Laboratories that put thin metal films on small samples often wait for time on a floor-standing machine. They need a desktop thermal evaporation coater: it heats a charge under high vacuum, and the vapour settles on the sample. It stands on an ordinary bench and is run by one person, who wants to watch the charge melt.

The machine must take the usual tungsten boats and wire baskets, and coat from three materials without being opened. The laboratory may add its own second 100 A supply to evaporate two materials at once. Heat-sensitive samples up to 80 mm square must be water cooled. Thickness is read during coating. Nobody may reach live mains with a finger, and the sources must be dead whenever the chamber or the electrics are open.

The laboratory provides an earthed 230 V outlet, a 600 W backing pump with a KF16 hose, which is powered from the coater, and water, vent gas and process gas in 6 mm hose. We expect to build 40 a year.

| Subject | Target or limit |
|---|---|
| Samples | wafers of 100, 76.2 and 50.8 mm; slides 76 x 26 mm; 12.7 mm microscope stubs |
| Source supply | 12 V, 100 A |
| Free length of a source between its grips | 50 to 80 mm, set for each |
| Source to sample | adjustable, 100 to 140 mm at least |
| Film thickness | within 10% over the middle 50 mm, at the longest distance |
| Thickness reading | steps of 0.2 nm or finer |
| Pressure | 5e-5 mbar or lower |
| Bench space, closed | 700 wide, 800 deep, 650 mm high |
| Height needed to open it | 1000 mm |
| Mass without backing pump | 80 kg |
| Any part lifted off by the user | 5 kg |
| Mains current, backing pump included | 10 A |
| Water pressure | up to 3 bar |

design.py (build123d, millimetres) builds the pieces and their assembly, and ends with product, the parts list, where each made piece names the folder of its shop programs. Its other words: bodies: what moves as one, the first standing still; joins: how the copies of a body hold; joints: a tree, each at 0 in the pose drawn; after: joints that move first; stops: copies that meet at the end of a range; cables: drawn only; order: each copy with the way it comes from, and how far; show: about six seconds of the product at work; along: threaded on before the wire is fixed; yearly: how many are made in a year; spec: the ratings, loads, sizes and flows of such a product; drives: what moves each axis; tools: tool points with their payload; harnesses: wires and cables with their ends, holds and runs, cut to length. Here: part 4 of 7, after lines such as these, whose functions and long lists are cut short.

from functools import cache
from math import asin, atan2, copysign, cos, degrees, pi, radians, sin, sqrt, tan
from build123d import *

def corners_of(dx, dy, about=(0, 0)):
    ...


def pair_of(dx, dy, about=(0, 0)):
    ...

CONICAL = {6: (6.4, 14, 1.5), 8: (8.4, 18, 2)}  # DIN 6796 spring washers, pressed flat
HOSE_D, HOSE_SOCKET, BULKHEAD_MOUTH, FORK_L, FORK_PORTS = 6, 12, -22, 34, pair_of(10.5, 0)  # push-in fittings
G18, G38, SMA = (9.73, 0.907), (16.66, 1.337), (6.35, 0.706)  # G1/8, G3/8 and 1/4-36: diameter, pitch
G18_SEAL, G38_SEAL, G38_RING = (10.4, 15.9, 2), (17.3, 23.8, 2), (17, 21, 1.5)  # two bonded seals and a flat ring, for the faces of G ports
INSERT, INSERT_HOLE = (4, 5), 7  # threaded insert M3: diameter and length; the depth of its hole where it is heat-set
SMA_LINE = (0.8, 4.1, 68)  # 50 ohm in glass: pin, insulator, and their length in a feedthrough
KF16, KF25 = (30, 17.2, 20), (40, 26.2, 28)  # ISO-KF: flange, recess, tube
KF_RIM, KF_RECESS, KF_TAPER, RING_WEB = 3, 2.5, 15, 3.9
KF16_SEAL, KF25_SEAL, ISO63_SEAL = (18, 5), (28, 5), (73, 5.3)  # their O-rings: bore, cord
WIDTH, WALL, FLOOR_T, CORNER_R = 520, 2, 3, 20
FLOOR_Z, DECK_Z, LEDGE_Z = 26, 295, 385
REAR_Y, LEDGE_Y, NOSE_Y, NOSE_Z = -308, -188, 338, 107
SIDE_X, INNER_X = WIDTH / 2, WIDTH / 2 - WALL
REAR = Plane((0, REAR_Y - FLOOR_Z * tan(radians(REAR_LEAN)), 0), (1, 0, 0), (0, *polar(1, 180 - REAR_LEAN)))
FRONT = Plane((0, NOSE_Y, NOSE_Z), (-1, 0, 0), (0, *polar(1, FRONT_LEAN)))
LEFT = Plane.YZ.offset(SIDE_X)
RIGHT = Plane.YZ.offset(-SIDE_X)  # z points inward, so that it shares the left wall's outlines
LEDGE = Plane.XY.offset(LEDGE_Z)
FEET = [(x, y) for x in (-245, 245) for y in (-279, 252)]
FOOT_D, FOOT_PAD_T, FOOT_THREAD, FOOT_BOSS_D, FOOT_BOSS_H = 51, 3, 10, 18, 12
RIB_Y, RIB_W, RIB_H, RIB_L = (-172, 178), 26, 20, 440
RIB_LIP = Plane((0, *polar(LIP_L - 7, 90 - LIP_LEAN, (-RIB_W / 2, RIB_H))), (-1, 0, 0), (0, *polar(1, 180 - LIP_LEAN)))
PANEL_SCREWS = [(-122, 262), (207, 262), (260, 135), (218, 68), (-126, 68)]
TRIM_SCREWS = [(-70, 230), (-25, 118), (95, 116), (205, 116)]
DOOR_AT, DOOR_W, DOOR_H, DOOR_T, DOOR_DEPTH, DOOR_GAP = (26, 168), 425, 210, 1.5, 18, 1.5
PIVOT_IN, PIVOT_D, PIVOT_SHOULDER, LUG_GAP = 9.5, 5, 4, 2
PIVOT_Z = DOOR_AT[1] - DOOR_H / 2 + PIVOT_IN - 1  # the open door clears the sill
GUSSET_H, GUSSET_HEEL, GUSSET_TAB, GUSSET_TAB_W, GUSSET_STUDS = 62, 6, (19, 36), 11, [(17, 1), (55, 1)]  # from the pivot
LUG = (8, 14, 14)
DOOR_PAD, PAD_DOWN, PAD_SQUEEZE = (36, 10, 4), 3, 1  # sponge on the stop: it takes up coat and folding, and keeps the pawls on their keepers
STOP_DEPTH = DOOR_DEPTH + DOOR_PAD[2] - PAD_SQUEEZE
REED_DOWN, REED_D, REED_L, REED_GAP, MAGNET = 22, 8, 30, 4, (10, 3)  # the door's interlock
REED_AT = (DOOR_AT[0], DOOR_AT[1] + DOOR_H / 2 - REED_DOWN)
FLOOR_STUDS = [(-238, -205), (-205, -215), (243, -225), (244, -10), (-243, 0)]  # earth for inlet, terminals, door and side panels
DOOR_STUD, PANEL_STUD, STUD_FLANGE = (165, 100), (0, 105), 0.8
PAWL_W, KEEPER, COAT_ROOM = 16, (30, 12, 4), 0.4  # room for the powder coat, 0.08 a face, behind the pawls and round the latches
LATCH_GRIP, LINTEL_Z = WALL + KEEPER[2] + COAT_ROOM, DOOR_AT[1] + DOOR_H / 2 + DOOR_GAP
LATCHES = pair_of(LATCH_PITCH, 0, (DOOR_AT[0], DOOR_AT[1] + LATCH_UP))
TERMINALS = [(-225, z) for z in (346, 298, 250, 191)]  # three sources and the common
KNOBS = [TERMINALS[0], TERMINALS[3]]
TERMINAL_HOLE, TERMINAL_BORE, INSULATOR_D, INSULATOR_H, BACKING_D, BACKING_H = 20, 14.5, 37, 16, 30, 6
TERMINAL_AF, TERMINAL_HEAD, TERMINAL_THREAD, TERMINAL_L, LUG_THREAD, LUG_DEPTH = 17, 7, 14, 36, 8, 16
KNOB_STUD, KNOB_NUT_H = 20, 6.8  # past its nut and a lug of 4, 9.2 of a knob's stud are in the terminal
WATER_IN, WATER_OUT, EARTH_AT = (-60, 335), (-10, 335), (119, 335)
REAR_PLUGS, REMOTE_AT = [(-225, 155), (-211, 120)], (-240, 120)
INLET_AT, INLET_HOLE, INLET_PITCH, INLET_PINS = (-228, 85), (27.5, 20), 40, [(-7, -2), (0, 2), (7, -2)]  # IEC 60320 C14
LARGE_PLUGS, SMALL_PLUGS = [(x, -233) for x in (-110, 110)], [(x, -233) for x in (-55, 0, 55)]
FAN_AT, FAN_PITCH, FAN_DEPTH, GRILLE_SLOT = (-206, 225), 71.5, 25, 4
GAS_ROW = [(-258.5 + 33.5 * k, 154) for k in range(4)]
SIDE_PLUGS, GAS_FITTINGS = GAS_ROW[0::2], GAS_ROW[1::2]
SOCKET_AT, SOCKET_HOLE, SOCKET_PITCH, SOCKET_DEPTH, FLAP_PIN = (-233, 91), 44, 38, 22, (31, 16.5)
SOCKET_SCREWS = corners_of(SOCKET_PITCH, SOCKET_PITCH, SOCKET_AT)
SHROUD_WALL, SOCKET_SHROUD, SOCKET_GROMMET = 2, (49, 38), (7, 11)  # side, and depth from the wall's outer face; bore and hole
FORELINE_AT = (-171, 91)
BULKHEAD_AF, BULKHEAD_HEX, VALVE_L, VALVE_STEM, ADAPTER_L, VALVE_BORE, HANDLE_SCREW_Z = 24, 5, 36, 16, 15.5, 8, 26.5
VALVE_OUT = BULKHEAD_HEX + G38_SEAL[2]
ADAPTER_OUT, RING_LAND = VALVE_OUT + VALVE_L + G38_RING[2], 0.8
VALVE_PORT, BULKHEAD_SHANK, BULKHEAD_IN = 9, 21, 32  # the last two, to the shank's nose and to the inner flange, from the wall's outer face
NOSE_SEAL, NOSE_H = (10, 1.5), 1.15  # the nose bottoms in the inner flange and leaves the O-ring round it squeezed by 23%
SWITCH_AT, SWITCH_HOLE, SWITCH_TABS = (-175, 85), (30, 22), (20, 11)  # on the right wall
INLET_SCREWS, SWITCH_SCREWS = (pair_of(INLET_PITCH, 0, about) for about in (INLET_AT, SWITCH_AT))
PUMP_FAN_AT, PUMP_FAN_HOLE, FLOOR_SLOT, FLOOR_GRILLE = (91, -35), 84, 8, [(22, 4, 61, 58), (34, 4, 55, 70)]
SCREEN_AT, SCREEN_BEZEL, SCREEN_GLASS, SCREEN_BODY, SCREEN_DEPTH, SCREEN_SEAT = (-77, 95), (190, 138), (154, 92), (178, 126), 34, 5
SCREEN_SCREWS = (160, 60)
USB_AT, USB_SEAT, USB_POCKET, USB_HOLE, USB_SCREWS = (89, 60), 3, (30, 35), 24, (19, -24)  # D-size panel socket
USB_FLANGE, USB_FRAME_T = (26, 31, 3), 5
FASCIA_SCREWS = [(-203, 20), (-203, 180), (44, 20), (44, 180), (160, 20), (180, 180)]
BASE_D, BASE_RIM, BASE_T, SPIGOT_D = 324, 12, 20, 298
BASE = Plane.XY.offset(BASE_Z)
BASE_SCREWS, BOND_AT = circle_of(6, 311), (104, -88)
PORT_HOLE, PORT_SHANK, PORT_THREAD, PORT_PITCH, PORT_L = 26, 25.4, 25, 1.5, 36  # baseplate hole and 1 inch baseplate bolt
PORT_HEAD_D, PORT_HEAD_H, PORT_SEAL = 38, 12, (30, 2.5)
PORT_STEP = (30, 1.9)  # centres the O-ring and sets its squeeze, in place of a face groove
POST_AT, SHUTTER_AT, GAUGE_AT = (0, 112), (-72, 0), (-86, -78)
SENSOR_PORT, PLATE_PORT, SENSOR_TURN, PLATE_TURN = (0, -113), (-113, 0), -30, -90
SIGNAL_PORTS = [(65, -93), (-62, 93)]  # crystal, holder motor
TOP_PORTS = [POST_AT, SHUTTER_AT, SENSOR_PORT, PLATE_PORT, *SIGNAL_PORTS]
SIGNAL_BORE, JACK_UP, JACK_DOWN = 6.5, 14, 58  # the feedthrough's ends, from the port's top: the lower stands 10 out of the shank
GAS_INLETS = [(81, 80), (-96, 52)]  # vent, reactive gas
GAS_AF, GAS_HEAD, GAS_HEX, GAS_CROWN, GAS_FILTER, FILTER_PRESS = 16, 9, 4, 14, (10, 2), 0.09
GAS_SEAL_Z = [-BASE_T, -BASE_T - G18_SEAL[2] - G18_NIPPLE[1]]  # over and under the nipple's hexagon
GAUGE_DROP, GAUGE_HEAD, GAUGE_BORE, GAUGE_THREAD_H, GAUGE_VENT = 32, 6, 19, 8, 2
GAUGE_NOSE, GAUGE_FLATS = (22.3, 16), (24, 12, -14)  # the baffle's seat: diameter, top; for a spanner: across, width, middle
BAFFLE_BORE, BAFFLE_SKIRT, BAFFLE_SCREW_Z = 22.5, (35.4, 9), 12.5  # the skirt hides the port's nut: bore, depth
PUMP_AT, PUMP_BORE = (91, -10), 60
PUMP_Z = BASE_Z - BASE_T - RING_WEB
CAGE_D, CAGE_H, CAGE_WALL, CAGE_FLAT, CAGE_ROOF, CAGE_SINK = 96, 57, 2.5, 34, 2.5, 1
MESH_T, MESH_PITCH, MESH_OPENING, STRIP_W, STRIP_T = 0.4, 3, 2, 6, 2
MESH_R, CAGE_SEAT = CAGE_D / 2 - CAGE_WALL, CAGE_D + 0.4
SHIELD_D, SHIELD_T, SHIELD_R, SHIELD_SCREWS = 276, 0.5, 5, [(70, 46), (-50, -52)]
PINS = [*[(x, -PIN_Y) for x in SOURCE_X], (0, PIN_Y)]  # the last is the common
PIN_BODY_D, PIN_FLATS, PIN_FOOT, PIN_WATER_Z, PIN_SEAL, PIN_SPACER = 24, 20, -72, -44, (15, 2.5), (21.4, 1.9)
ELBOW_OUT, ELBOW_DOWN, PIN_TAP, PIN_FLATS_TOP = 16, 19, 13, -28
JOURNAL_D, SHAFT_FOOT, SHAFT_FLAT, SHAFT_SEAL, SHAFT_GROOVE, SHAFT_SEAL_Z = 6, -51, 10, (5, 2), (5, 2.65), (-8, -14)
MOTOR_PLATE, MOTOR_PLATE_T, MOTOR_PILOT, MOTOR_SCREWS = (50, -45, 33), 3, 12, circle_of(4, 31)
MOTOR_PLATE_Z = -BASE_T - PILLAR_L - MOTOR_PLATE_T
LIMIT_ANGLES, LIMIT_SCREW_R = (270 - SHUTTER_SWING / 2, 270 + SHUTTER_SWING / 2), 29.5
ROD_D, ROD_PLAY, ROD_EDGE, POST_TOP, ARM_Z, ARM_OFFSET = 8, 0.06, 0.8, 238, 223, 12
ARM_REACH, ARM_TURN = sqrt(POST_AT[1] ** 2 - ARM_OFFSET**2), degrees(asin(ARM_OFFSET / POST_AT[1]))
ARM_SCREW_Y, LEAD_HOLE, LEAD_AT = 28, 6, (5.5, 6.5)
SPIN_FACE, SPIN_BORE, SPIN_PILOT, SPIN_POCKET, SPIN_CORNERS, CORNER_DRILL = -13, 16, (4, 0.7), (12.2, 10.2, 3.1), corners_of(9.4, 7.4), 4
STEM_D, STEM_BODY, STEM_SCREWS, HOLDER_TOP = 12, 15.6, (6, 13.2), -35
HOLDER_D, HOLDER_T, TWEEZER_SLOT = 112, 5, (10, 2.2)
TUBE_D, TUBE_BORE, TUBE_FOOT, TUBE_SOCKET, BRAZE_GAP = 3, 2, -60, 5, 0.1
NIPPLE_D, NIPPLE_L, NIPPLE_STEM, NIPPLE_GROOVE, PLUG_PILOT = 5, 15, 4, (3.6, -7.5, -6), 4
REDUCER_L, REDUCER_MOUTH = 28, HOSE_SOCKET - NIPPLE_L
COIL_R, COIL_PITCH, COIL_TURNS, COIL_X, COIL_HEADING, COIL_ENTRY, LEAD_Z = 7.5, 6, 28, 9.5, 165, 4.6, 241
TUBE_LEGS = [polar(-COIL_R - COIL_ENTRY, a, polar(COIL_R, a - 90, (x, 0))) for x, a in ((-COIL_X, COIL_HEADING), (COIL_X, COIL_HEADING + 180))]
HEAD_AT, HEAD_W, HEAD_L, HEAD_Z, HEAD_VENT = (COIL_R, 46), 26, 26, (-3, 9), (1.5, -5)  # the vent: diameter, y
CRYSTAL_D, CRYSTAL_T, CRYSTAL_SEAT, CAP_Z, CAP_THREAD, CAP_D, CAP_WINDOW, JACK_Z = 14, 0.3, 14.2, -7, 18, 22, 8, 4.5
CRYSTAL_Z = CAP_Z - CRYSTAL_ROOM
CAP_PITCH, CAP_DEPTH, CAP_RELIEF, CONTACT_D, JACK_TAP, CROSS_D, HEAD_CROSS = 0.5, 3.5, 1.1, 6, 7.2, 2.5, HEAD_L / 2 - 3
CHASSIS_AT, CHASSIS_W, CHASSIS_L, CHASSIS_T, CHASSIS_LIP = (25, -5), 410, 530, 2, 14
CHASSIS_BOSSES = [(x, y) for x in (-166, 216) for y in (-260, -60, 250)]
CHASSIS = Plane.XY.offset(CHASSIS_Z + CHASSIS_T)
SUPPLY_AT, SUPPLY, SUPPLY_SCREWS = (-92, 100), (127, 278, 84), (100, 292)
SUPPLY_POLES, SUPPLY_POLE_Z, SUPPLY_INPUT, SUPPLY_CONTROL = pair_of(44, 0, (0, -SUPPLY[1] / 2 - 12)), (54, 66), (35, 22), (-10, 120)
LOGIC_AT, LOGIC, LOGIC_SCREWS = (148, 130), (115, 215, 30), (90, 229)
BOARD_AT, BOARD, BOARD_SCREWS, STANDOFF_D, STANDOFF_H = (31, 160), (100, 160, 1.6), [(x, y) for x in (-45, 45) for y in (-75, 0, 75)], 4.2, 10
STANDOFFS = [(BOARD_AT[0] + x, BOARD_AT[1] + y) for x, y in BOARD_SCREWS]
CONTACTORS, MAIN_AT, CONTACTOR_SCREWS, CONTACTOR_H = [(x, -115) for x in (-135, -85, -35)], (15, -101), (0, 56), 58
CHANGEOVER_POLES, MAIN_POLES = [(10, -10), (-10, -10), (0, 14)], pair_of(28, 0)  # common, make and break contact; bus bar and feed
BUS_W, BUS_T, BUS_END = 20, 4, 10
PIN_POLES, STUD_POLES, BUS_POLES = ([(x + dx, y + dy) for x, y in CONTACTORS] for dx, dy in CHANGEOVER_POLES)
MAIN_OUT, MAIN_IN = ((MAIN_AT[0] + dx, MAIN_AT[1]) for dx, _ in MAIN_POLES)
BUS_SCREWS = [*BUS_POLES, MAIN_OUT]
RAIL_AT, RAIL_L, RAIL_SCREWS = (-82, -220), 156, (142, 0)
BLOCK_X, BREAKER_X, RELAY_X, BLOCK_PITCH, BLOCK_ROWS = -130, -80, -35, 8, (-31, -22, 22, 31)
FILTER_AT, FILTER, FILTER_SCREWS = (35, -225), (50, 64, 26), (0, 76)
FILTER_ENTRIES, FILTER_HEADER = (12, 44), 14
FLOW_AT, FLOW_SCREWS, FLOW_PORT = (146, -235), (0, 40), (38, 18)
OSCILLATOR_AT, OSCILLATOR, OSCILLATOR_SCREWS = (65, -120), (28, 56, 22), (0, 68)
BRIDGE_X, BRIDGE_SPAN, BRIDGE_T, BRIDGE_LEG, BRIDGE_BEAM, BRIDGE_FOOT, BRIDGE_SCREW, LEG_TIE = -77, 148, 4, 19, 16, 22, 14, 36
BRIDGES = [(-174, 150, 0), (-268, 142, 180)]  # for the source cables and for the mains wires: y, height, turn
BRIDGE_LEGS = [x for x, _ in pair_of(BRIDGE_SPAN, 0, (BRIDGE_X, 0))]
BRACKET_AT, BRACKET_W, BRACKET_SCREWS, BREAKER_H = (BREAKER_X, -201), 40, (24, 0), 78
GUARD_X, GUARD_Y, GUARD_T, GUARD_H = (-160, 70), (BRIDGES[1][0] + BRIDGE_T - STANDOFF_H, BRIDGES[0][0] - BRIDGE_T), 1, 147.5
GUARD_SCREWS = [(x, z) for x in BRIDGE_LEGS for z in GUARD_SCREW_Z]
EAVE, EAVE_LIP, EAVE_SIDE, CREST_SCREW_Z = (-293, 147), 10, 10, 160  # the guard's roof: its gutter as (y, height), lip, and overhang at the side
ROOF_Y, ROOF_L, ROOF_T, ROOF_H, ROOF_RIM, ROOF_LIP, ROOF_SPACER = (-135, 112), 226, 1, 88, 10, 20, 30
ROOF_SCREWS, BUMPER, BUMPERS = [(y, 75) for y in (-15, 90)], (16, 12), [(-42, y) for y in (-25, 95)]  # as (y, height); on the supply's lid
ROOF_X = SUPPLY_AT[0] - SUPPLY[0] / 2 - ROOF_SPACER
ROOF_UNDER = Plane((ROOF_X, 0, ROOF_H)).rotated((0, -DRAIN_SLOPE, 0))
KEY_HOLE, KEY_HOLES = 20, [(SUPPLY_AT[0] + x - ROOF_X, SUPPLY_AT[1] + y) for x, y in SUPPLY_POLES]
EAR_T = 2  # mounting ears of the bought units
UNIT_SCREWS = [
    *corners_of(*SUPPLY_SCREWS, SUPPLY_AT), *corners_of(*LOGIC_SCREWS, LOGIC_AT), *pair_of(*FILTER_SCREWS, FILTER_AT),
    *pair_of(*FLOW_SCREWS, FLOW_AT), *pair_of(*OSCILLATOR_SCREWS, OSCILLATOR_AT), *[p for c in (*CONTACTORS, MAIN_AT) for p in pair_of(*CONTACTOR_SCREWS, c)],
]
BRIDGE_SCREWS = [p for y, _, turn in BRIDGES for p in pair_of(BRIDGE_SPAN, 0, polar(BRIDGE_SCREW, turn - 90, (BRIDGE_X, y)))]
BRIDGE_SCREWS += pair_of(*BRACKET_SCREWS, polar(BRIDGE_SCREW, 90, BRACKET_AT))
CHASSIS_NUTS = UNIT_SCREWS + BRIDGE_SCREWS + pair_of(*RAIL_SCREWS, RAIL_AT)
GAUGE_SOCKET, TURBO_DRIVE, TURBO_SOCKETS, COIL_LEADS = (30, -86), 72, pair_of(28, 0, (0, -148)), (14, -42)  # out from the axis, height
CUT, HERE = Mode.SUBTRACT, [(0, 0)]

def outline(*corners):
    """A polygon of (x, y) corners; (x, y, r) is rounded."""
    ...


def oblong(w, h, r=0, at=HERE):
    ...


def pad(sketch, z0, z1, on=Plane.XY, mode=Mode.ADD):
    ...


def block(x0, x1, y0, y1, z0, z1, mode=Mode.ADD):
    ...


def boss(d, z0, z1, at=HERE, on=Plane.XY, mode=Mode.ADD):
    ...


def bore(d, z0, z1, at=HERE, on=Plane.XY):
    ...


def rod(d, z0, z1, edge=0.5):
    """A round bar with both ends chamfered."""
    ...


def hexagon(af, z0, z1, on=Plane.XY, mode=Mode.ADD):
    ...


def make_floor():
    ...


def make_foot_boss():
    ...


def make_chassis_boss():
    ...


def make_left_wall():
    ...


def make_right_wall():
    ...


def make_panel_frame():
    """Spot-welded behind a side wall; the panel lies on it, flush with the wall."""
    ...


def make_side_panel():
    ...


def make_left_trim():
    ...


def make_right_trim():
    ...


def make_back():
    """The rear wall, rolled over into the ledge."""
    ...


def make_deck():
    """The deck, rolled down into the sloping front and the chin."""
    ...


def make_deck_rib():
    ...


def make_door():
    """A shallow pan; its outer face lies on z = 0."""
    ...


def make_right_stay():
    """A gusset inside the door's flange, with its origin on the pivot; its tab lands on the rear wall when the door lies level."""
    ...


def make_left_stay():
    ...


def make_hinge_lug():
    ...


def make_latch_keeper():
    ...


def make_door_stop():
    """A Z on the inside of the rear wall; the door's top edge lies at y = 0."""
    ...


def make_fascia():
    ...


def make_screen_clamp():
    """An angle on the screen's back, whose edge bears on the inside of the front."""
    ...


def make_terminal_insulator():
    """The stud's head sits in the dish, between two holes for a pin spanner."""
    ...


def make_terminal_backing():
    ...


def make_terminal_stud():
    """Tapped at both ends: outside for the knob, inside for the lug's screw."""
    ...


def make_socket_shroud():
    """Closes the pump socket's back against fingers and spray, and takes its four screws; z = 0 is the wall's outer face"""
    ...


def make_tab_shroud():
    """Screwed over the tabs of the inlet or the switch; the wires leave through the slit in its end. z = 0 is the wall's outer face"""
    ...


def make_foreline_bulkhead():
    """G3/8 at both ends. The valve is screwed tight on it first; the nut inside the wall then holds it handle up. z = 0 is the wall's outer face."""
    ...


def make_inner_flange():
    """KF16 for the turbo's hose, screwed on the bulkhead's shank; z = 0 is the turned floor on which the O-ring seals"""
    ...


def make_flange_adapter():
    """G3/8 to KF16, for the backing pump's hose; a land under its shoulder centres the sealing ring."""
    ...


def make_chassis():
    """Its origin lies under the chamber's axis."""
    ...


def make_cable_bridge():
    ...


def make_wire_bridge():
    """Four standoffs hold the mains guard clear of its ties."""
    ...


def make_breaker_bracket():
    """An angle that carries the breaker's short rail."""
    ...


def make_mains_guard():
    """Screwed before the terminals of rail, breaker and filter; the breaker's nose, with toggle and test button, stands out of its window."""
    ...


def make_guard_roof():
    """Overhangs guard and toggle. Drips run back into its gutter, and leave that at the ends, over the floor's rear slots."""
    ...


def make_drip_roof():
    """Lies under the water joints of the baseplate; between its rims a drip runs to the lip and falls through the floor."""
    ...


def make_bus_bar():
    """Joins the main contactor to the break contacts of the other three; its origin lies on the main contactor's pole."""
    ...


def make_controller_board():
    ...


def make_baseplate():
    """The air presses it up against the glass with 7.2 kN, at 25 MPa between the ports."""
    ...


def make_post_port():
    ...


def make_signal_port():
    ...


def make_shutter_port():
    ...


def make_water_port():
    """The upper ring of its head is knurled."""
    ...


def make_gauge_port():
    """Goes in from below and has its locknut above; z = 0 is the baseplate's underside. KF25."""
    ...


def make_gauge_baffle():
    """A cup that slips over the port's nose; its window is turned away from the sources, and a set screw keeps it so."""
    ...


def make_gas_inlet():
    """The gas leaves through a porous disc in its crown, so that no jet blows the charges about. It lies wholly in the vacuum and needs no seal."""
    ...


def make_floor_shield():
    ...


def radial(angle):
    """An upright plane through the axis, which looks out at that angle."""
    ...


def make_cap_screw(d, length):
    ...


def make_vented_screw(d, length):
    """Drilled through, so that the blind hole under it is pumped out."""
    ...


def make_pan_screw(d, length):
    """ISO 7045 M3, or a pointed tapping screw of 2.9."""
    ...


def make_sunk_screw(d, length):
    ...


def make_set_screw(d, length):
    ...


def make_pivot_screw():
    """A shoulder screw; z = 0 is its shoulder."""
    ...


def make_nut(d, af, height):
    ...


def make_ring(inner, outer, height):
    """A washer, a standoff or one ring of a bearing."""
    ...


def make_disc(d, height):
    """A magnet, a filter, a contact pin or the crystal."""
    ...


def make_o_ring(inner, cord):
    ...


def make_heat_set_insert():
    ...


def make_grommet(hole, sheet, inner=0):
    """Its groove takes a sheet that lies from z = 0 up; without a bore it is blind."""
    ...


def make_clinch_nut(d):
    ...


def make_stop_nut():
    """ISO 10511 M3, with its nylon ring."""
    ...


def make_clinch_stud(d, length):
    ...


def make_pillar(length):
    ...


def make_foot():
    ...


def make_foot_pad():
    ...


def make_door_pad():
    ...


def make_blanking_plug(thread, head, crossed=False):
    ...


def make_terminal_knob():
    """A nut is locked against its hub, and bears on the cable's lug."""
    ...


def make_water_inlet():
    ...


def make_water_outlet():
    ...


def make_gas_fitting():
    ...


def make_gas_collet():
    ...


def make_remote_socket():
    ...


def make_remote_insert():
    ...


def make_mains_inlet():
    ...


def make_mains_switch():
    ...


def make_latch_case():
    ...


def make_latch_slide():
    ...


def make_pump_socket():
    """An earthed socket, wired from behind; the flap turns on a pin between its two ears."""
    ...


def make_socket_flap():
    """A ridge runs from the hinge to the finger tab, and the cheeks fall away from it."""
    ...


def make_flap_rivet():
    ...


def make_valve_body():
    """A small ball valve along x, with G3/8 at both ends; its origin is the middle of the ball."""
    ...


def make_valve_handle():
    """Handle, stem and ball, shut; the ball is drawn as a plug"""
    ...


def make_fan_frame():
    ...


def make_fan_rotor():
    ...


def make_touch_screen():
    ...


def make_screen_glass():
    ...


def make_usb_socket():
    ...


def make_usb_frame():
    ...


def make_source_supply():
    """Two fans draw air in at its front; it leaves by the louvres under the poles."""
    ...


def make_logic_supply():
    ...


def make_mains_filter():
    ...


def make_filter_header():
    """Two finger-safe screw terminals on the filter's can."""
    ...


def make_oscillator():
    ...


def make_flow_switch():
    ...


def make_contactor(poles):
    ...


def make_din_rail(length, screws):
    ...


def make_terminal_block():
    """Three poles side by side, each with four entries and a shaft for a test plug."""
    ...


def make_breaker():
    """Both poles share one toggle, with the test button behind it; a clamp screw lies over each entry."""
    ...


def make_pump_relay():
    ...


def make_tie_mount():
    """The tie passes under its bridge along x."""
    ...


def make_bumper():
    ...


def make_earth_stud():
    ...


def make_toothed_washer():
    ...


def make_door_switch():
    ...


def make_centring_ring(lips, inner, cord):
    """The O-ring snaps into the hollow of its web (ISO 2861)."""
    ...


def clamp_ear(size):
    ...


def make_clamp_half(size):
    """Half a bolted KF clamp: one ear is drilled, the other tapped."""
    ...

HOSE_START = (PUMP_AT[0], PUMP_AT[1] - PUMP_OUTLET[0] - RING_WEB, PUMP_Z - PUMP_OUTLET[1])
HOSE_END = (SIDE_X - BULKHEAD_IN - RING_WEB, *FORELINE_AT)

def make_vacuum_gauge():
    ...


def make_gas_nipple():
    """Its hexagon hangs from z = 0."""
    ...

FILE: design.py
def make_hose_reducer():
    """A push-in union from a nipple, which enters at z = 0, to a hose."""
    with BuildPart() as reducer:
        rod(9, -REDUCER_L / 2 - 1, 0)
        rod(10.4, -REDUCER_L, -REDUCER_L / 2)
        bore(3, -REDUCER_L, 0)
        bore(NIPPLE_STEM, -HOSE_SOCKET, 0)
        bore(HOSE_D, -REDUCER_L, HOSE_SOCKET - REDUCER_L)
    return reducer.part


def make_coax_feedthrough():
    """A hermetic SMA jack at both ends, with its seal under the hexagon; its barrel passes right through the port."""
    with BuildPart() as jack:
        rod(SMA[0], -JACK_DOWN, JACK_UP, 0.3)
        boss(12, 0, 1.5)
        hexagon(9, 1.5, 5)
        bore(SMA_LINE[1], -JACK_DOWN, JACK_UP)
    return jack.part


def make_sensor_jack():
    with BuildPart() as jack:
        rod(SMA[0], -6, 10, 0.3)
        hexagon(8, 0, 2)
        boss(1.2, -HEAD_L / 2 - 1, -5)
    return jack.part


def make_crystal_contact():
    """Three fingers press on the crystal's rim, which doesn't swing; their sprung pin passes a ribbed PTFE bush to the jack's pin."""
    with BuildPart() as contact:
        boss(CONTACT_D, 2, 8)
        for z in (3, 6):
            boss(CONTACT_D + 0.08, z, z + 1)
        boss(1.5, 0.8, JACK_Z - 0.6 - CRYSTAL_Z - CRYSTAL_T)
        for angle in (0, 120, 240):
            pad(outline((0, 1), (4.8, 0), (5.4, 0), (5.4, 0.15), (4.8, 0.15), (0, 1.15)), -0.6, 0.6, radial(angle))
    return contact.part


def make_shutter_motor_case():
    with BuildPart() as case:
        rod(37, -29, 0)
        rod(34, -60, -28)
        boss(MOTOR_PILOT, 0, 5)
        bore(JOURNAL_D + 0.06, -10, 5)
        bore(3, -6, 0, MOTOR_SCREWS)
    return case.part


def make_motor_shaft(d, inside, out, flat):
    """A gearmotor's output, with its flat toward +y."""
    with BuildPart() as shaft:
        boss(d, -inside, out)
        block(-d, d, d / 2 - 0.5, d, out - flat, out, CUT)
    return shaft.part


def make_holder_motor_case():
    with BuildPart() as case:
        boss(12, -23.5, -9)
        pad(oblong(12, 10), -24, 0, mode=Mode.INTERSECT)
        pad(oblong(12, 10), -9, 0)
        boss(SPIN_PILOT[0], 0, SPIN_PILOT[1])
        bore(3.06, -6, SPIN_PILOT[1])
    return case.part


def make_limit_sensor():
    """A slotted light barrier, drawn about the shutter's axis."""
    with BuildPart() as sensor:
        pad(outline((15, 0), (33, 0), (33, 3), (25, 3), (25, 13), (15, 13), (15, 9), (21, 9), (21, 4.5), (15, 4.5)), -3, 3, Plane.XZ)
        bore(3.2, 0, 3, [(LIMIT_SCREW_R, 0)])
    return sensor.part


# ---- Places
def on(plane, at=(0, 0), z=0, turn=0):
    return plane.location * Pos(*at, z) * Rot(Z=turn)


def under(plane, at=(0, 0), z=0, turn=0):
    """Like on, but turned over about y."""
    return on(plane, at, z, turn) * Rot(Y=180)


def beside(place, angle, z, r):
    """Looks out from the axis of place at that angle, height and radius."""
    return place * on(radial(angle), (0, z), r)


SHUTTER = Plane(on(BASE, SHUTTER_AT))
CAGE = on(BASE, PUMP_AT, -CAGE_SINK)
PUMP = Plane((*PUMP_AT, PUMP_Z))
ARM = Plane(on(BASE, z=ARM_Z, turn=ARM_TURN))
HOLDER = Plane(under(ARM, z=HOLDER_TOP - HOLDER_T))
SENSOR, COLD = Plane(on(BASE, SENSOR_PORT, turn=SENSOR_TURN)), Plane(on(BASE, PLATE_PORT, turn=PLATE_TURN))
HEAD = Plane(on(SENSOR, HEAD_AT, LEAD_Z))
VALVE = Plane((SIDE_X + VALVE_OUT + VALVE_STEM, *FORELINE_AT))
GAUGE_JOINT = Plane(on(BASE, GAUGE_AT, -BASE_T - GAUGE_DROP - RING_WEB / 2, 135))
GAUGE = on(GAUGE_JOINT, z=-RING_WEB / 2, turn=45)
HOSE_JOINTS = [Plane(end, (0, 0, 1), axis).offset(RING_WEB / 2) for end, axis in ((HOSE_START, (0, 1, 0)), (HOSE_END, (1, 0, 0)))]
PIVOT = Plane(on(REAR, (DOOR_AT[0], PIVOT_Z), -PIVOT_IN))
GUSSETS = [under(PIVOT, (side * (DOOR_W / 2 - DOOR_T), 0)) for side in (-1, 1)]  # right, left
GUSSET_POINTS = [stay * Pos(0, y, z) * Rot(Y=90 * side) for stay, side in zip(GUSSETS, (-1, 1)) for y, z in GUSSET_STUDS]
SCREEN_BACK = SCREEN_SEAT - SCREEN_DEPTH
SOURCE_SUPPLY, FLOOR = Plane(on(CHASSIS, SUPPLY_AT)), Plane.XY.offset(FLOOR_Z + FLOOR_T)
LUG_SEATS = [*[under(REAR, p, INSULATOR_H - TERMINAL_L) for p in TERMINALS], *[under(BASE, p, PIN_FOOT) for p in PINS], *[on(SOURCE_SUPPLY, p, SUPPLY_POLE_Z[1]) for p in SUPPLY_POLES]]
POLE_SEATS = [*[on(CHASSIS, p, CONTACTOR_H) for p in (*PIN_POLES, *STUD_POLES, MAIN_IN)], *[on(CHASSIS, p, CONTACTOR_H + BUS_T) for p in BUS_SCREWS]]
FANS = [under(LEFT, FAN_AT, -WALL), under(FLOOR, PUMP_FAN_AT, FAN_DEPTH)]  # the first blows out of the cabinet, the second into it
WALL_FAN, FLOOR_FAN = (corners_of(FAN_PITCH, FAN_PITCH, about) for about in (FAN_AT, PUMP_FAN_AT))
FAN_SEATS = [*[under(LEFT, p, -WALL - FAN_DEPTH) for p in WALL_FAN], *[on(FLOOR, p, FAN_DEPTH) for p in FLOOR_FAN]]
ROOF = Plane(on(CHASSIS) * on(ROOF_UNDER, z=ROOF_T))
ELBOWS = [beside(on(BASE, p), a, PIN_WATER_Z, PIN_FLATS / 2) for a in (90, 270) for p in PINS]
FORKS = [under(REAR, WATER_IN, BULKHEAD_MOUTH), beside(ELBOWS[6], 270, ELBOW_OUT, ELBOW_DOWN) * Rot(Z=90)]
NIPPLES = [on(port, p, TUBE_FOOT) for port in (SENSOR, COLD) for p in TUBE_LEGS]
REDUCERS = [place * Pos(Z=REDUCER_MOUTH) for place in NIPPLES]
GAS_VALVES = [on(BASE, p, GAS_SEAL_Z[1] - G18_SEAL[2], turn) for p, turn in zip(GAS_INLETS, (0, 90))]
BAFFLE = on(BASE, GAUGE_AT, turn=degrees(atan2(*GAUGE_AT[::-1])))
BREAKER_SEAT = on(CHASSIS) * on(Plane.XZ, (BREAKER_X, BREAKER_H), -BRACKET_AT[1])
SHROUD_SCREWS = [*[on(REAR, p) for p in INLET_SCREWS], *[under(RIGHT, p) for p in SWITCH_SCREWS], *[on(LEFT, p) for p in SOCKET_SCREWS]]
JACK = beside(on(HEAD), 270, JACK_Z, HEAD_L / 2)
LEAD_WAY = beside(on(ARM, (LEAD_AT[0], 0)), 90, LEAD_AT[1], 0)
STRIP_R = sqrt((MESH_R - MESH_T) ** 2 - (STRIP_W / 2) ** 2) - STRIP_T
WASHER_T, TOOTHED_T = 1.6, 0.7  # the earth points' M6 washers
REED = under(REAR, REED_AT, -DOOR_T - MAGNET[1] - REED_GAP)
# Earth points, with the copy that each bonds. On each lie a toothed washer, the lug and a plain washer; all but the last two are welded studs.
EARTHS = [
    *[("Floor-1", on(FLOOR, p, STUD_FLANGE)) for p in FLOOR_STUDS], ("Door-1", under(REAR, DOOR_STUD, -DOOR_T - STUD_FLANGE)),
    ("Side panel-1", under(LEFT, PANEL_STUD, -WALL - STUD_FLANGE)), ("Side panel-2", on(RIGHT, PANEL_STUD, WALL + STUD_FLANGE)),
    ("Back-1", under(REAR, EARTH_AT, -WALL)), ("Baseplate-1", under(BASE, BOND_AT, -BASE_T)),
]
EARTH_POINTS = [point for _, point in EARTHS]
BRIDGE_SEATS = [on(CHASSIS, (BRIDGE_X, y), turn=turn) for y, _, turn in BRIDGES]
BEAM_Z = [CHASSIS.origin.Z + height - BRIDGE_BEAM / 2 for _, height, _ in BRIDGES]
RIB_SEATS = [under(Plane.XY, (0, y), DECK_Z - WALL) for y in RIB_Y]
# Tie mounts by name: the copy that each sticks to and its place; the bundle runs along its y
TIES = {
    **{name: ("Chassis-1", on(CHASSIS, p, turn=a)) for name, *p, a in (
        ("source1", -166, -155, 0), ("source2", -166, -35, 0), ("source3", -166, 70, 0), ("mains1", -85, -163, 90), ("mains2", 20, -163, 90), ("mains3", 100, -168, 90),
        ("logic1", 145, -120, -15), ("logic2", 175, -40, 0), ("socket1", 160, -194, 80), ("flow2", 110, -205, 10),
        ("coils1", 8, 30, 0), ("coils2", 8, -30, 0), ("coils3", 38, -140, -20), ("coils4", -60, -68, 90), ("quartz1", 32, 20, 0), ("quartz2", 36, -45, 10))},
    "flow1": ("Oscillator-1", on(CHASSIS, OSCILLATOR_AT, OSCILLATOR[2], 90)),
    **{name: ("Logic supply-1", on(CHASSIS, (x, 70), LOGIC[2])) for name, x in (("turbo1", 165), ("power1", 102))},
    **{name: ("Source supply-1", on(CHASSIS, p, SUPPLY[2], a)) for name, *p, a in (
        ("gauge1", -55, 152, 90), ("remote1", -55, 190, 90), ("remote2", -143, 185, 90), ("usb1", -45, 224, 75))},
    **{name: ("Drip roof-1", on(ROOF, (x - ROOF_X, y), turn=a)) for name, x, y, a in (
        ("shutter1", -40, 60, -15), ("gauge2", -92, 82, 0), ("gauge3", -135, -18, -25), ("return1", -155, 25, 100), ("water3", 26, 0, 0))},
    **{name: ("Floor-1", on(FLOOR, (-210, y))) for name, y in (("remote3", 145), ("remote4", 5), ("remote5", -90))},
    "remote6": ("Right wall-1", on(RIGHT, (-190, 120), WALL, 90)),
    **{name: ("Deck-1", under(Plane.XY, p, DECK_Z - WALL, a)) for name, *p, a in (
        ("fan1", 205, 110, 0), ("fan2", 215, 5, 0), ("fan3", 205, -100, 0), ("vent1", 150, -120, 0), ("vent2", 168, -10, 0),
        ("gas1", 184, -75, 0), ("gas2", 188, 35, 0), ("gas3", 115, 138, 65))},
    "vent3": ("Turbo case-1", on(PUMP) * on(radial(90), (10, -105), TURBO_DRIVE)),
    **{name: ("Back-1", under(REAR, p, -WALL, a)) for name, *p, a in (("reed2", 160, 298, 90), ("reed3", 80, 290, 105))},
    "drain2": ("Back-1", on(Plane.XZ, (70, 320), WALL - LEDGE_Y, 75)),
}
# Ties that pass round a piece or through its holes, likewise
LACINGS = {
    **{f"pin{k}": ("Cable bridge-1", under(Plane.XZ, (x + 23, BEAM_Z[0]), -BRIDGES[0][0], -20)) for k, (x, _) in enumerate(CONTACTORS, 1)},
    **{f"stud{k}": ("Cable bridge-1", under(Plane.XZ, (x + 3, BEAM_Z[0]), -BRIDGES[0][0])) for k, (x, _) in enumerate(CONTACTORS, 1)},
    "breaker1": ("Cable bridge-1", on(Plane.XZ, (-47, BEAM_Z[0] - BRIDGE_BEAM / 4), -GUARD_Y[1], 90)),
    "relay1": ("Cable bridge-1", on(Plane.YZ, (BRIDGES[0][0] - BRIDGE_T / 2, 120), BRIDGE_LEGS[1] + BRIDGE_LEG / 2, 50)),
    "common1": ("Cable bridge-1", under(Plane.YZ, (BRIDGES[0][0] - BRIDGE_T / 2, 135), BRIDGE_LEGS[0] - BRIDGE_LEG / 2, 65)),
    **{name: ("Wire bridge-1", under(Plane.XZ, p, -BRIDGES[1][0] - BRIDGE_T, 90)) for name, *p in (
        ("switch1", BRIDGE_LEGS[0], CHASSIS.origin.Z + LEG_TIE), ("filter1", -17, BEAM_Z[1]), ("filter2", -67, BEAM_Z[1]), ("filter3", -107, BEAM_Z[1]))},
    "earth1": ("Wire bridge-1", under(Plane.YZ, (BRIDGES[1][0] + BRIDGE_T / 2, 90), BRIDGE_LEGS[0] - BRIDGE_LEG / 2)),
    **{name: (f"Deck rib-{k}", RIB_SEATS[k - 1] * on(RIB_LIP, (x, 0), turn=a)) for name, k, x, a in (
        ("stud4", 1, -160, 25), ("stud5", 1, -140, 20), ("water1", 1, -100, -20), ("water2", 1, -30, 15),
        ("earth2", 1, 120, 0), ("drain1", 1, 160, 20), ("reed1", 1, 200, 0), ("gas4", 2, -15, 90))},
    "crystal1": ("Sensor return tube-1", beside(on(SENSOR, (COIL_X, 0)), 310, 193, COIL_R + TUBE_D / 2) * Rot(Z=20)),  # a twist of stainless wire, clear of the glass
    "limits1": ("Shutter motor case-1", beside(on(SHUTTER), 270, MOTOR_PLATE_Z - 45, 17)),
}


def clamp_screws(joint, size):
    return [on(joint, turn=turn) * Pos(clamp_ear(size), 6.5) * Rot(X=-90) for turn in (0, 180)]


def spread(piece, places):
    return [place * piece for place in places]


if __name__ == "__main__":
    assembly = Compound(children=[
        Location((0, 0, FLOOR_Z)) * make_floor(),  # Floor-1
        *spread(make_foot_boss(), [Pos(*p, FLOOR_Z + FLOOR_T) for p in FEET]),  # Foot boss
        *spread(make_chassis_boss(), [Pos(*p, FLOOR_Z + FLOOR_T) for p in CHASSIS_BOSSES]),  # Chassis boss
        on(LEFT, z=-WALL) * make_left_wall(),  # Left wall-1
        on(RIGHT) * make_right_wall(),  # Right wall-1
        *spread(make_panel_frame(), [on(LEFT, z=-2 * WALL), on(RIGHT, z=WALL)]),  # Panel frame
        *spread(make_clinch_nut(3), [lay(side, p, z) for lay, side, z in ((under, LEFT, -2 * WALL), (on, RIGHT, 2 * WALL)) for p in PANEL_SCREWS]),  # Panel nut
        Location() * make_back(),  # Back-1
        Location() * make_deck(),  # Deck-1
        *spread(make_deck_rib(), RIB_SEATS),  # Deck rib
        *spread(make_hinge_lug(), [under(REAR, p, -WALL) for p in pair_of(DOOR_W + 2 * LUG_GAP + LUG[0], 0, (DOOR_AT[0], PIVOT_Z))]),  # Hinge lug
        under(REAR, (DOOR_AT[0], DOOR_AT[1] + DOOR_H / 2), -WALL) * make_door_stop(),  # Door stop-1
        on(REAR, (DOOR_AT[0], DOOR_AT[1] + DOOR_H / 2 - PAD_DOWN), -STOP_DEPTH) * make_door_pad(),  # Door pad-1

        *spread(make_latch_keeper(), [under(REAR, (x, LINTEL_Z + KEEPER[1] / 2), -WALL) for x, _ in LATCHES]),  # Latch keeper
        *spread(make_foot(), [Pos(*p) for p in FEET]),  # Foot
        *spread(make_foot_pad(), [Pos(*p) for p in FEET]),  # Foot pad
        *spread(make_nut(FOOT_THREAD, 16, 5), [on(FLOOR, p, FOOT_BOSS_H) for p in FEET]),  # Foot nut
        *spread(make_side_panel(), [on(LEFT, z=-WALL), on(RIGHT)]),  # Side panel
        *spread(make_pan_screw(3, 6), [lay(side, p) for lay, side in ((on, LEFT), (under, RIGHT)) for p in PANEL_SCREWS]),  # Panel screw
        on(LEFT) * make_left_trim(),  # Left trim-1
        under(RIGHT) * make_right_trim(),  # Right trim-1
        *spread(make_ring(3, *INSERT), [lay(side, p) for lay, side in ((on, LEFT), (under, RIGHT)) for p in TRIM_SCREWS]),  # Trim insert
        *spread(make_pan_screw(3, 6), [lay(side, p, z) for lay, side, z in ((under, LEFT, -WALL), (on, RIGHT, WALL)) for p in TRIM_SCREWS]),  # Trim screw
        under(REAR, DOOR_AT) * make_door(),  # Door-1
        *spread(make_pivot_screw(), [on(PIVOT, (s * (DOOR_W / 2 + LUG_GAP), 0)) * Rot(Y=-90 * s) for s in (-1, 1)]),  # Pivot screw
        GUSSETS[0] * make_right_stay(),  # Right stay-1
        GUSSETS[1] * make_left_stay(),  # Left stay-1
        *spread(make_clinch_stud(4, 8), [point * Pos(Z=-DOOR_T) for point in GUSSET_POINTS]),  # Stay stud
        *spread(make_nut(4, 7, 3.2), [point * Pos(Z=WALL) for point in GUSSET_POINTS]),  # Stay nut
        *spread(make_latch_case(), [on(REAR, p) for p in LATCHES]),  # Latch case
        *spread(make_latch_slide(), [on(REAR, p) for p in LATCHES]),  # Latch slide
        Location() * make_fascia(),  # Fascia-1
        *spread(make_pan_screw(2.9, 9.5), [under(FRONT, p, -WALL) for p in FASCIA_SCREWS]),  # Fascia screw
        on(FRONT, SCREEN_AT, SCREEN_SEAT) * make_touch_screen(),  # Touch screen-1
        on(FRONT, SCREEN_AT, SCREEN_SEAT) * make_screen_glass(),  # Screen glass-1
        *spread(make_screen_clamp(), [on(FRONT, SCREEN_AT, SCREEN_BACK, turn) * Pos(SCREEN_SCREWS[0] / 2, 0) for turn in (180, 0)]),  # Screen clamp
        *spread(make_cap_screw(4, 8), [under(FRONT, p, SCREEN_BACK - WALL) for p in corners_of(*SCREEN_SCREWS, SCREEN_AT)]),  # Screen screw
        on(FRONT, USB_AT, USB_SEAT) * make_usb_socket(),  # USB socket-1
        *spread(make_sunk_screw(3, 12), [on(FRONT, p, USB_SEAT + 2.5) for p in pair_of(*USB_SCREWS, USB_AT)]),  # USB screw
        on(FRONT, USB_AT, -WALL - USB_FRAME_T) * make_usb_frame(),  # USB frame-1
        *spread(make_terminal_insulator(), [on(REAR, p) for p in TERMINALS]),  # Terminal insulator
        *spread(make_terminal_stud(), [on(REAR, p, INSULATOR_H, 20) for p in TERMINALS]),  # Terminal stud
        *spread(make_terminal_backing(), [under(REAR, p, -WALL) for p in TERMINALS]),  # Terminal backing
        *spread(make_nut(TERMINAL_THREAD, 21, 7), [under(REAR, p, -WALL - BACKING_H) for p in TERMINALS]),  # Terminal nut
        *spread(make_terminal_knob(), [on(REAR, p, INSULATOR_H + TERMINAL_HEAD) for p in KNOBS]),  # Terminal knob
        *spread(make_nut(LUG_THREAD, 13, KNOB_NUT_H), [on(REAR, p, INSULATOR_H + TERMINAL_HEAD) for p in KNOBS]),  # Knob nut
        *spread(make_ring(*CONICAL[8]), LUG_SEATS),  # Lug washer
        *spread(make_cap_screw(8, 16), [seat * Pos(Z=CONICAL[8][2]) for seat in LUG_SEATS[:-2]]),  # Lug screw
        *spread(make_cap_screw(8, 20), [seat * Pos(Z=CONICAL[8][2]) for seat in LUG_SEATS[-2:]]),  # Supply screw
        on(REAR, WATER_IN, turn=30) * make_water_inlet(),  # Water inlet-1
        on(REAR, WATER_OUT) * make_water_outlet(),  # Water outlet-1
        *spread(make_nut(12, 15, 4), [under(REAR, p, -WALL) for p in (WATER_IN, WATER_OUT)]),  # Water locknut
        on(REAR, EARTH_AT) * make_ring(6.4, 18, WASHER_T),  # Earth washer-1
        on(REAR, EARTH_AT, WASHER_T) * make_cap_screw(6, 16),  # Earth screw-1
        *spread(make_blanking_plug(16, 21, True), [*[on(REAR, p) for p in REAR_PLUGS], *[on(LEFT, p) for p in SIDE_PLUGS]]),  # Wall plug
        *spread(make_nut(16, 20, 4), [*[under(REAR, p, -WALL) for p in REAR_PLUGS], *[under(LEFT, p, -WALL) for p in GAS_ROW]]),  # Wall locknut
        *spread(make_blanking_plug(20, 26), [on(LEDGE, p) for p in LARGE_PLUGS]),  # Large plug
        *spread(make_nut(20, 24, 4), [under(LEDGE, p, -WALL) for p in LARGE_PLUGS]),  # Large locknut
        *spread(make_blanking_plug(12, 16), [on(LEDGE, p) for p in SMALL_PLUGS]),  # Small plug
        *spread(make_nut(12, 15, 4), [under(LEDGE, p, -WALL) for p in SMALL_PLUGS]),  # Small locknut
        on(REAR, REMOTE_AT) * make_remote_socket(),  # Remote socket-1
        on(REAR, REMOTE_AT) * make_remote_insert(),  # Remote insert-1
        under(REAR, REMOTE_AT, -WALL) * make_nut(16, 19, 3),  # Remote nut-1
        on(REAR, INLET_AT) * make_mains_inlet(),  # Mains inlet-1
        *spread(make_sunk_screw(3, 10), [on(REAR, p, 3) for p in INLET_SCREWS]),  # Inlet screw
        under(RIGHT, SWITCH_AT) * make_mains_switch(),  # Mains switch-1
        *spread(make_tab_shroud(), [on(REAR, INLET_AT), under(RIGHT, SWITCH_AT)]),  # Tab shroud
        *spread(make_heat_set_insert(), [place * Pos(Z=-WALL) for place in SHROUD_SCREWS]),  # Shroud insert
        *spread(make_pan_screw(3, 8), [under(RIGHT, p) for p in SWITCH_SCREWS]),  # Shroud screw
        *spread(make_gas_fitting(), [on(LEFT, p) for p in GAS_FITTINGS]),  # Gas fitting
        *spread(make_gas_collet(), [on(LEFT, p) for p in GAS_FITTINGS]),  # Gas collet
        *spread(make_fan_frame(), FANS),  # Fan frame
        *spread(make_fan_rotor(), FANS),  # Fan rotor
        *spread(make_pan_screw(3, 35), [*[on(LEFT, p) for p in WALL_FAN], *[under(FLOOR, p, -FLOOR_T) for p in FLOOR_FAN]]),  # Fan screw
        *spread(make_ring(3.2, 7, 0.5), FAN_SEATS),  # Fan washer
        *spread(make_stop_nut(), [seat * Pos(Z=0.5) for seat in FAN_SEATS]),  # Fan nut
        on(LEFT, SOCKET_AT) * make_pump_socket(),  # Pump socket-1
        on(LEFT, SOCKET_AT) * make_socket_flap(),  # Socket flap-1
        on(LEFT, SOCKET_AT) * make_flap_rivet(),  # Flap rivet-1
        *spread(make_pan_screw(3, 12), [on(LEFT, p, 4) for p in SOCKET_SCREWS]),  # Socket screw
        on(LEFT, SOCKET_AT) * make_socket_shroud(),  # Socket shroud-1
        on(LEFT, SOCKET_AT, -SOCKET_SHROUD[1]) * make_grommet(SOCKET_GROMMET[1], SHROUD_WALL, SOCKET_GROMMET[0]),  # Socket grommet-1
        on(LEFT, FORELINE_AT) * make_foreline_bulkhead(),  # Foreline bulkhead-1
        under(LEFT, FORELINE_AT, -WALL) * make_nut(G38[0], 22, 6),  # Bulkhead nut-1
        on(LEFT, FORELINE_AT, NOSE_H / 2 - BULKHEAD_SHANK) * make_o_ring(*NOSE_SEAL),  # Bulkhead seal-1
        on(LEFT, FORELINE_AT, -BULKHEAD_SHANK) * make_inner_flange(),  # Inner flange-1
        on(VALVE) * make_valve_body(),  # Valve body-1
        on(VALVE) * make_valve_handle(),  # Valve handle-1
        on(VALVE, z=HANDLE_SCREW_Z) * make_pan_screw(3, 6),  # Valve handle screw-1
        on(LEFT, FORELINE_AT, BULKHEAD_HEX) * make_ring(*G38_SEAL),  # Valve seal-1
        on(LEFT, FORELINE_AT, VALVE_OUT + VALVE_L) * make_ring(*G38_RING),  # Adapter seal-1
        on(LEFT, FORELINE_AT, ADAPTER_OUT) * make_flange_adapter(),  # Flange adapter-1
        on(CHASSIS, z=-CHASSIS_T) * make_chassis(),  # Chassis-1
        *spread(make_clinch_nut(4), [under(CHASSIS, p, -CHASSIS_T) for p in CHASSIS_NUTS]),  # Chassis nut
        *spread(make_cap_screw(5, 10), [on(CHASSIS, p) for p in CHASSIS_BOSSES]),  # Chassis screw
        on(CHASSIS, SUPPLY_AT) * make_source_supply(),  # Source supply-1
        on(CHASSIS, LOGIC_AT) * make_logic_supply(),  # Logic supply-1
        on(CHASSIS, FILTER_AT) * make_mains_filter(),  # Mains filter-1
        *spread(make_filter_header(), [on(CHASSIS, p, FILTER[2]) for p in pair_of(0, FILTER_ENTRIES[1], FILTER_AT)]),  # Filter header
        on(CHASSIS, FLOW_AT) * make_flow_switch(),  # Flow switch-1
        on(CHASSIS, OSCILLATOR_AT) * make_oscillator(),  # Oscillator-1
        *spread(make_contactor(CHANGEOVER_POLES), [on(CHASSIS, p) for p in CONTACTORS]),  # Contactor
        on(CHASSIS, MAIN_AT) * make_contactor(MAIN_POLES),  # Main contactor-1
        BRIDGE_SEATS[0] * make_cable_bridge(),  # Cable bridge-1
        BRIDGE_SEATS[1] * make_wire_bridge(),  # Wire bridge-1
        on(CHASSIS, BRACKET_AT, turn=180) * make_breaker_bracket(),  # Breaker bracket-1
        *spread(make_cap_screw(4, 8), [on(CHASSIS, p, BRIDGE_T) for p in BRIDGE_SCREWS]),  # Bridge screw
        *spread(make_cap_screw(4, 6), [on(CHASSIS, p, EAR_T) for p in UNIT_SCREWS]),  # Unit screw
        on(CHASSIS, MAIN_OUT, CONTACTOR_H) * make_bus_bar(),  # Bus bar-1
        *spread(make_ring(*CONICAL[6]), POLE_SEATS),  # Pole washer
        *spread(make_cap_screw(6, 12), [seat * Pos(Z=CONICAL[6][2]) for seat in POLE_SEATS]),  # Pole screw
        on(CHASSIS, RAIL_AT) * make_din_rail(RAIL_L, RAIL_SCREWS),  # DIN rail-1
        BREAKER_SEAT * make_din_rail(BRACKET_W, BRACKET_SCREWS),  # Breaker rail-1
        *spread(make_cap_screw(4, 6), [seat * Pos(*p, 1) for seat, screws in ((on(CHASSIS, RAIL_AT), RAIL_SCREWS), (BREAKER_SEAT, BRACKET_SCREWS)) for p in pair_of(*screws)]),  # Rail screw
        on(CHASSIS, (BLOCK_X, RAIL_AT[1])) * make_terminal_block(),  # Terminal block-1
        BREAKER_SEAT * make_breaker(),  # Breaker-1
        on(CHASSIS, (RELAY_X, RAIL_AT[1])) * make_pump_relay(),  # Pump relay-1
        on(CHASSIS) * make_mains_guard(),  # Mains guard-1
        *spread(make_ring(3, STANDOFF_D, STANDOFF_H), [on(CHASSIS) * on(Plane.XZ, p, -GUARD_Y[0] - STANDOFF_H) for p in GUARD_SCREWS]),  # Guard standoff
        *spread(make_pan_screw(3, 6), [on(CHASSIS) * on(Plane.XZ, p, GUARD_T - GUARD_Y[0]) for p in GUARD_SCREWS]),  # Guard screw
        on(CHASSIS) * make_guard_roof(),  # Guard roof-1
        *spread(make_cap_screw(4, 6), [on(CHASSIS) * on(Plane.XZ, (x, CREST_SCREW_Z), GUARD_T - GUARD_Y[1]) for x in BRIDGE_LEGS]),  # Guard roof screw
        *spread(make_pillar(ROOF_SPACER), [on(CHASSIS) * on(Plane.YZ, p, ROOF_X + ROOF_SPACER) for p in ROOF_SCREWS]),  # Roof spacer
        *spread(make_bumper(), [on(CHASSIS, p, SUPPLY[2]) for p in BUMPERS]),  # Roof bumper
        on(CHASSIS) * make_drip_roof(),  # Drip roof-1
        *spread(make_grommet(KEY_HOLE, ROOF_T), [on(ROOF, p, -ROOF_T) for p in KEY_HOLES]),  # Roof grommet
        *spread(make_cap_screw(4, 6), [on(CHASSIS) * under(Plane.YZ, p, ROOF_X - ROOF_T) for p in ROOF_SCREWS]),  # Roof screw
        *spread(make_ring(3, STANDOFF_D, STANDOFF_H), [on(CHASSIS, p, -CHASSIS_T) for p in STANDOFFS]),  # Board standoff
        on(CHASSIS, BOARD_AT, STANDOFF_H - CHASSIS_T) * make_controller_board(),  # Controller board-1
        *spread(make_pan_screw(3, 6), [on(CHASSIS, p, STANDOFF_H - CHASSIS_T + BOARD[2]) for p in STANDOFFS]),  # Board screw
        *spread(make_tie_mount(), [place for _, place in TIES.values()]),  # Tie mount
        *spread(make_earth_stud(), [point * Pos(Z=-STUD_FLANGE) for point in EARTH_POINTS[:-2]]),  # Earth stud
        *spread(make_toothed_washer(), EARTH_POINTS),  # Toothed washer
        *spread(make_ring(6.4, 12, WASHER_T), [point * Pos(Z=TOOTHED_T) for point in EARTH_POINTS]),  # Stud washer
        *spread(make_nut(6, 10, 5.2), [point * Pos(Z=TOOTHED_T + WASHER_T) for point in EARTH_POINTS[:-1]]),  # Earth nut
        EARTH_POINTS[-1] * Pos(Z=TOOTHED_T + WASHER_T) * make_cap_screw(6, 10),  # Bond screw-1
        under(REAR, REED_AT, -DOOR_T) * make_disc(*MAGNET),  # Door magnet-1
        REED * make_door_switch(),  # Door switch-1
        *spread(make_nut(REED_D, 13, 4), [on(REAR, REED_AT, -STOP_DEPTH), under(REAR, REED_AT, -STOP_DEPTH - WALL)]),  # Switch nut
        on(BASE) * make_baseplate(),  # Baseplate-1
        *spread(make_cap_screw(4, 8), [under(Plane.XY, p, DECK_Z - WALL) for p in BASE_SCREWS]),  # Baseplate screw
        on(BASE) * make_floor_shield(),  # Floor shield-1
        *spread(make_vented_screw(3, 6), [on(BASE, p, SHIELD_T) for p in SHIELD_SCREWS]),  # Shield screw
        *spread(make_o_ring(*PORT_SEAL), [*[on(BASE, p, PORT_STEP[1] / 2) for p in TOP_PORTS], on(BASE, GAUGE_AT, -BASE_T - PORT_STEP[1] / 2)]),  # Port seal
        *spread(make_nut(PORT_THREAD, 30, 6), [under(BASE, p, -BASE_T, 30) for p in TOP_PORTS]),  # Port nut
        on(BASE, POST_AT) * make_post_port(),  # Post port-1
        on(SHUTTER) * make_shutter_port(),  # Shutter port-1
        *spread(make_water_port(), [on(SENSOR), on(COLD)]),  # Water port
        *spread(make_signal_port(), [on(BASE, p) for p in SIGNAL_PORTS]),  # Signal port
        *spread(make_coax_feedthrough(), [on(BASE, p, PORT_HEAD_H) for p in SIGNAL_PORTS]),  # Coax feedthrough
        *spread(make_ring(*SMA_LINE), [on(BASE, p, PORT_HEAD_H - JACK_DOWN + 2) for p in SIGNAL_PORTS]),  # Feedthrough insulator
        *spread(make_disc(*SMA_LINE[::2]), [on(BASE, p, PORT_HEAD_H - JACK_DOWN + 2) for p in SIGNAL_PORTS]),  # Feedthrough pin
        *spread(make_nut(SMA[0], 9, 2), [under(BASE, p, -PORT_L) for p in SIGNAL_PORTS]),  # Feedthrough nut
        on(BASE, GAUGE_AT, -BASE_T) * make_gauge_port(),  # Gauge port-1
        on(BASE, GAUGE_AT) * make_nut(PORT_THREAD, 30, 6),  # Gauge nut-1
        BAFFLE * make_gauge_baffle(),  # Gauge baffle-1
        beside(BAFFLE, 0, BAFFLE_SCREW_Z, GAUGE_NOSE[0] / 2 + 6) * make_set_screw(3, 6),  # Baffle set screw-1
        on(GAUGE_JOINT) * make_centring_ring(KF25[1] - 0.2, *KF25_SEAL),  # Gauge ring-1
        on(GAUGE_JOINT) * make_o_ring(*KF25_SEAL),  # Gauge seal-1
        GAUGE * make_vacuum_gauge(),  # Vacuum gauge-1
        *spread(make_clamp_half(KF25), [on(GAUGE_JOINT, turn=turn) for turn in (0, 180)]),  # Gauge clamp
        *spread(make_cap_screw(4, 12), clamp_screws(GAUGE_JOINT, KF25)),  # Gauge clamp screw
        *spread(make_gas_inlet(), [on(BASE, p) for p in GAS_INLETS]),  # Gas inlet
        *spread(make_disc(*GAS_FILTER), [on(BASE, p, GAS_HEAD - GAS_FILTER[1]) for p in GAS_INLETS]),  # Inlet disc
        *spread(make_gas_nipple(), [on(BASE, p, GAS_SEAL_Z[0] - G18_SEAL[2]) for p in GAS_INLETS]),  # Gas nipple
        *spread(make_ring(*G18_SEAL), [under(BASE, p, z) for z in GAS_SEAL_Z for p in GAS_INLETS]),  # Gas seal
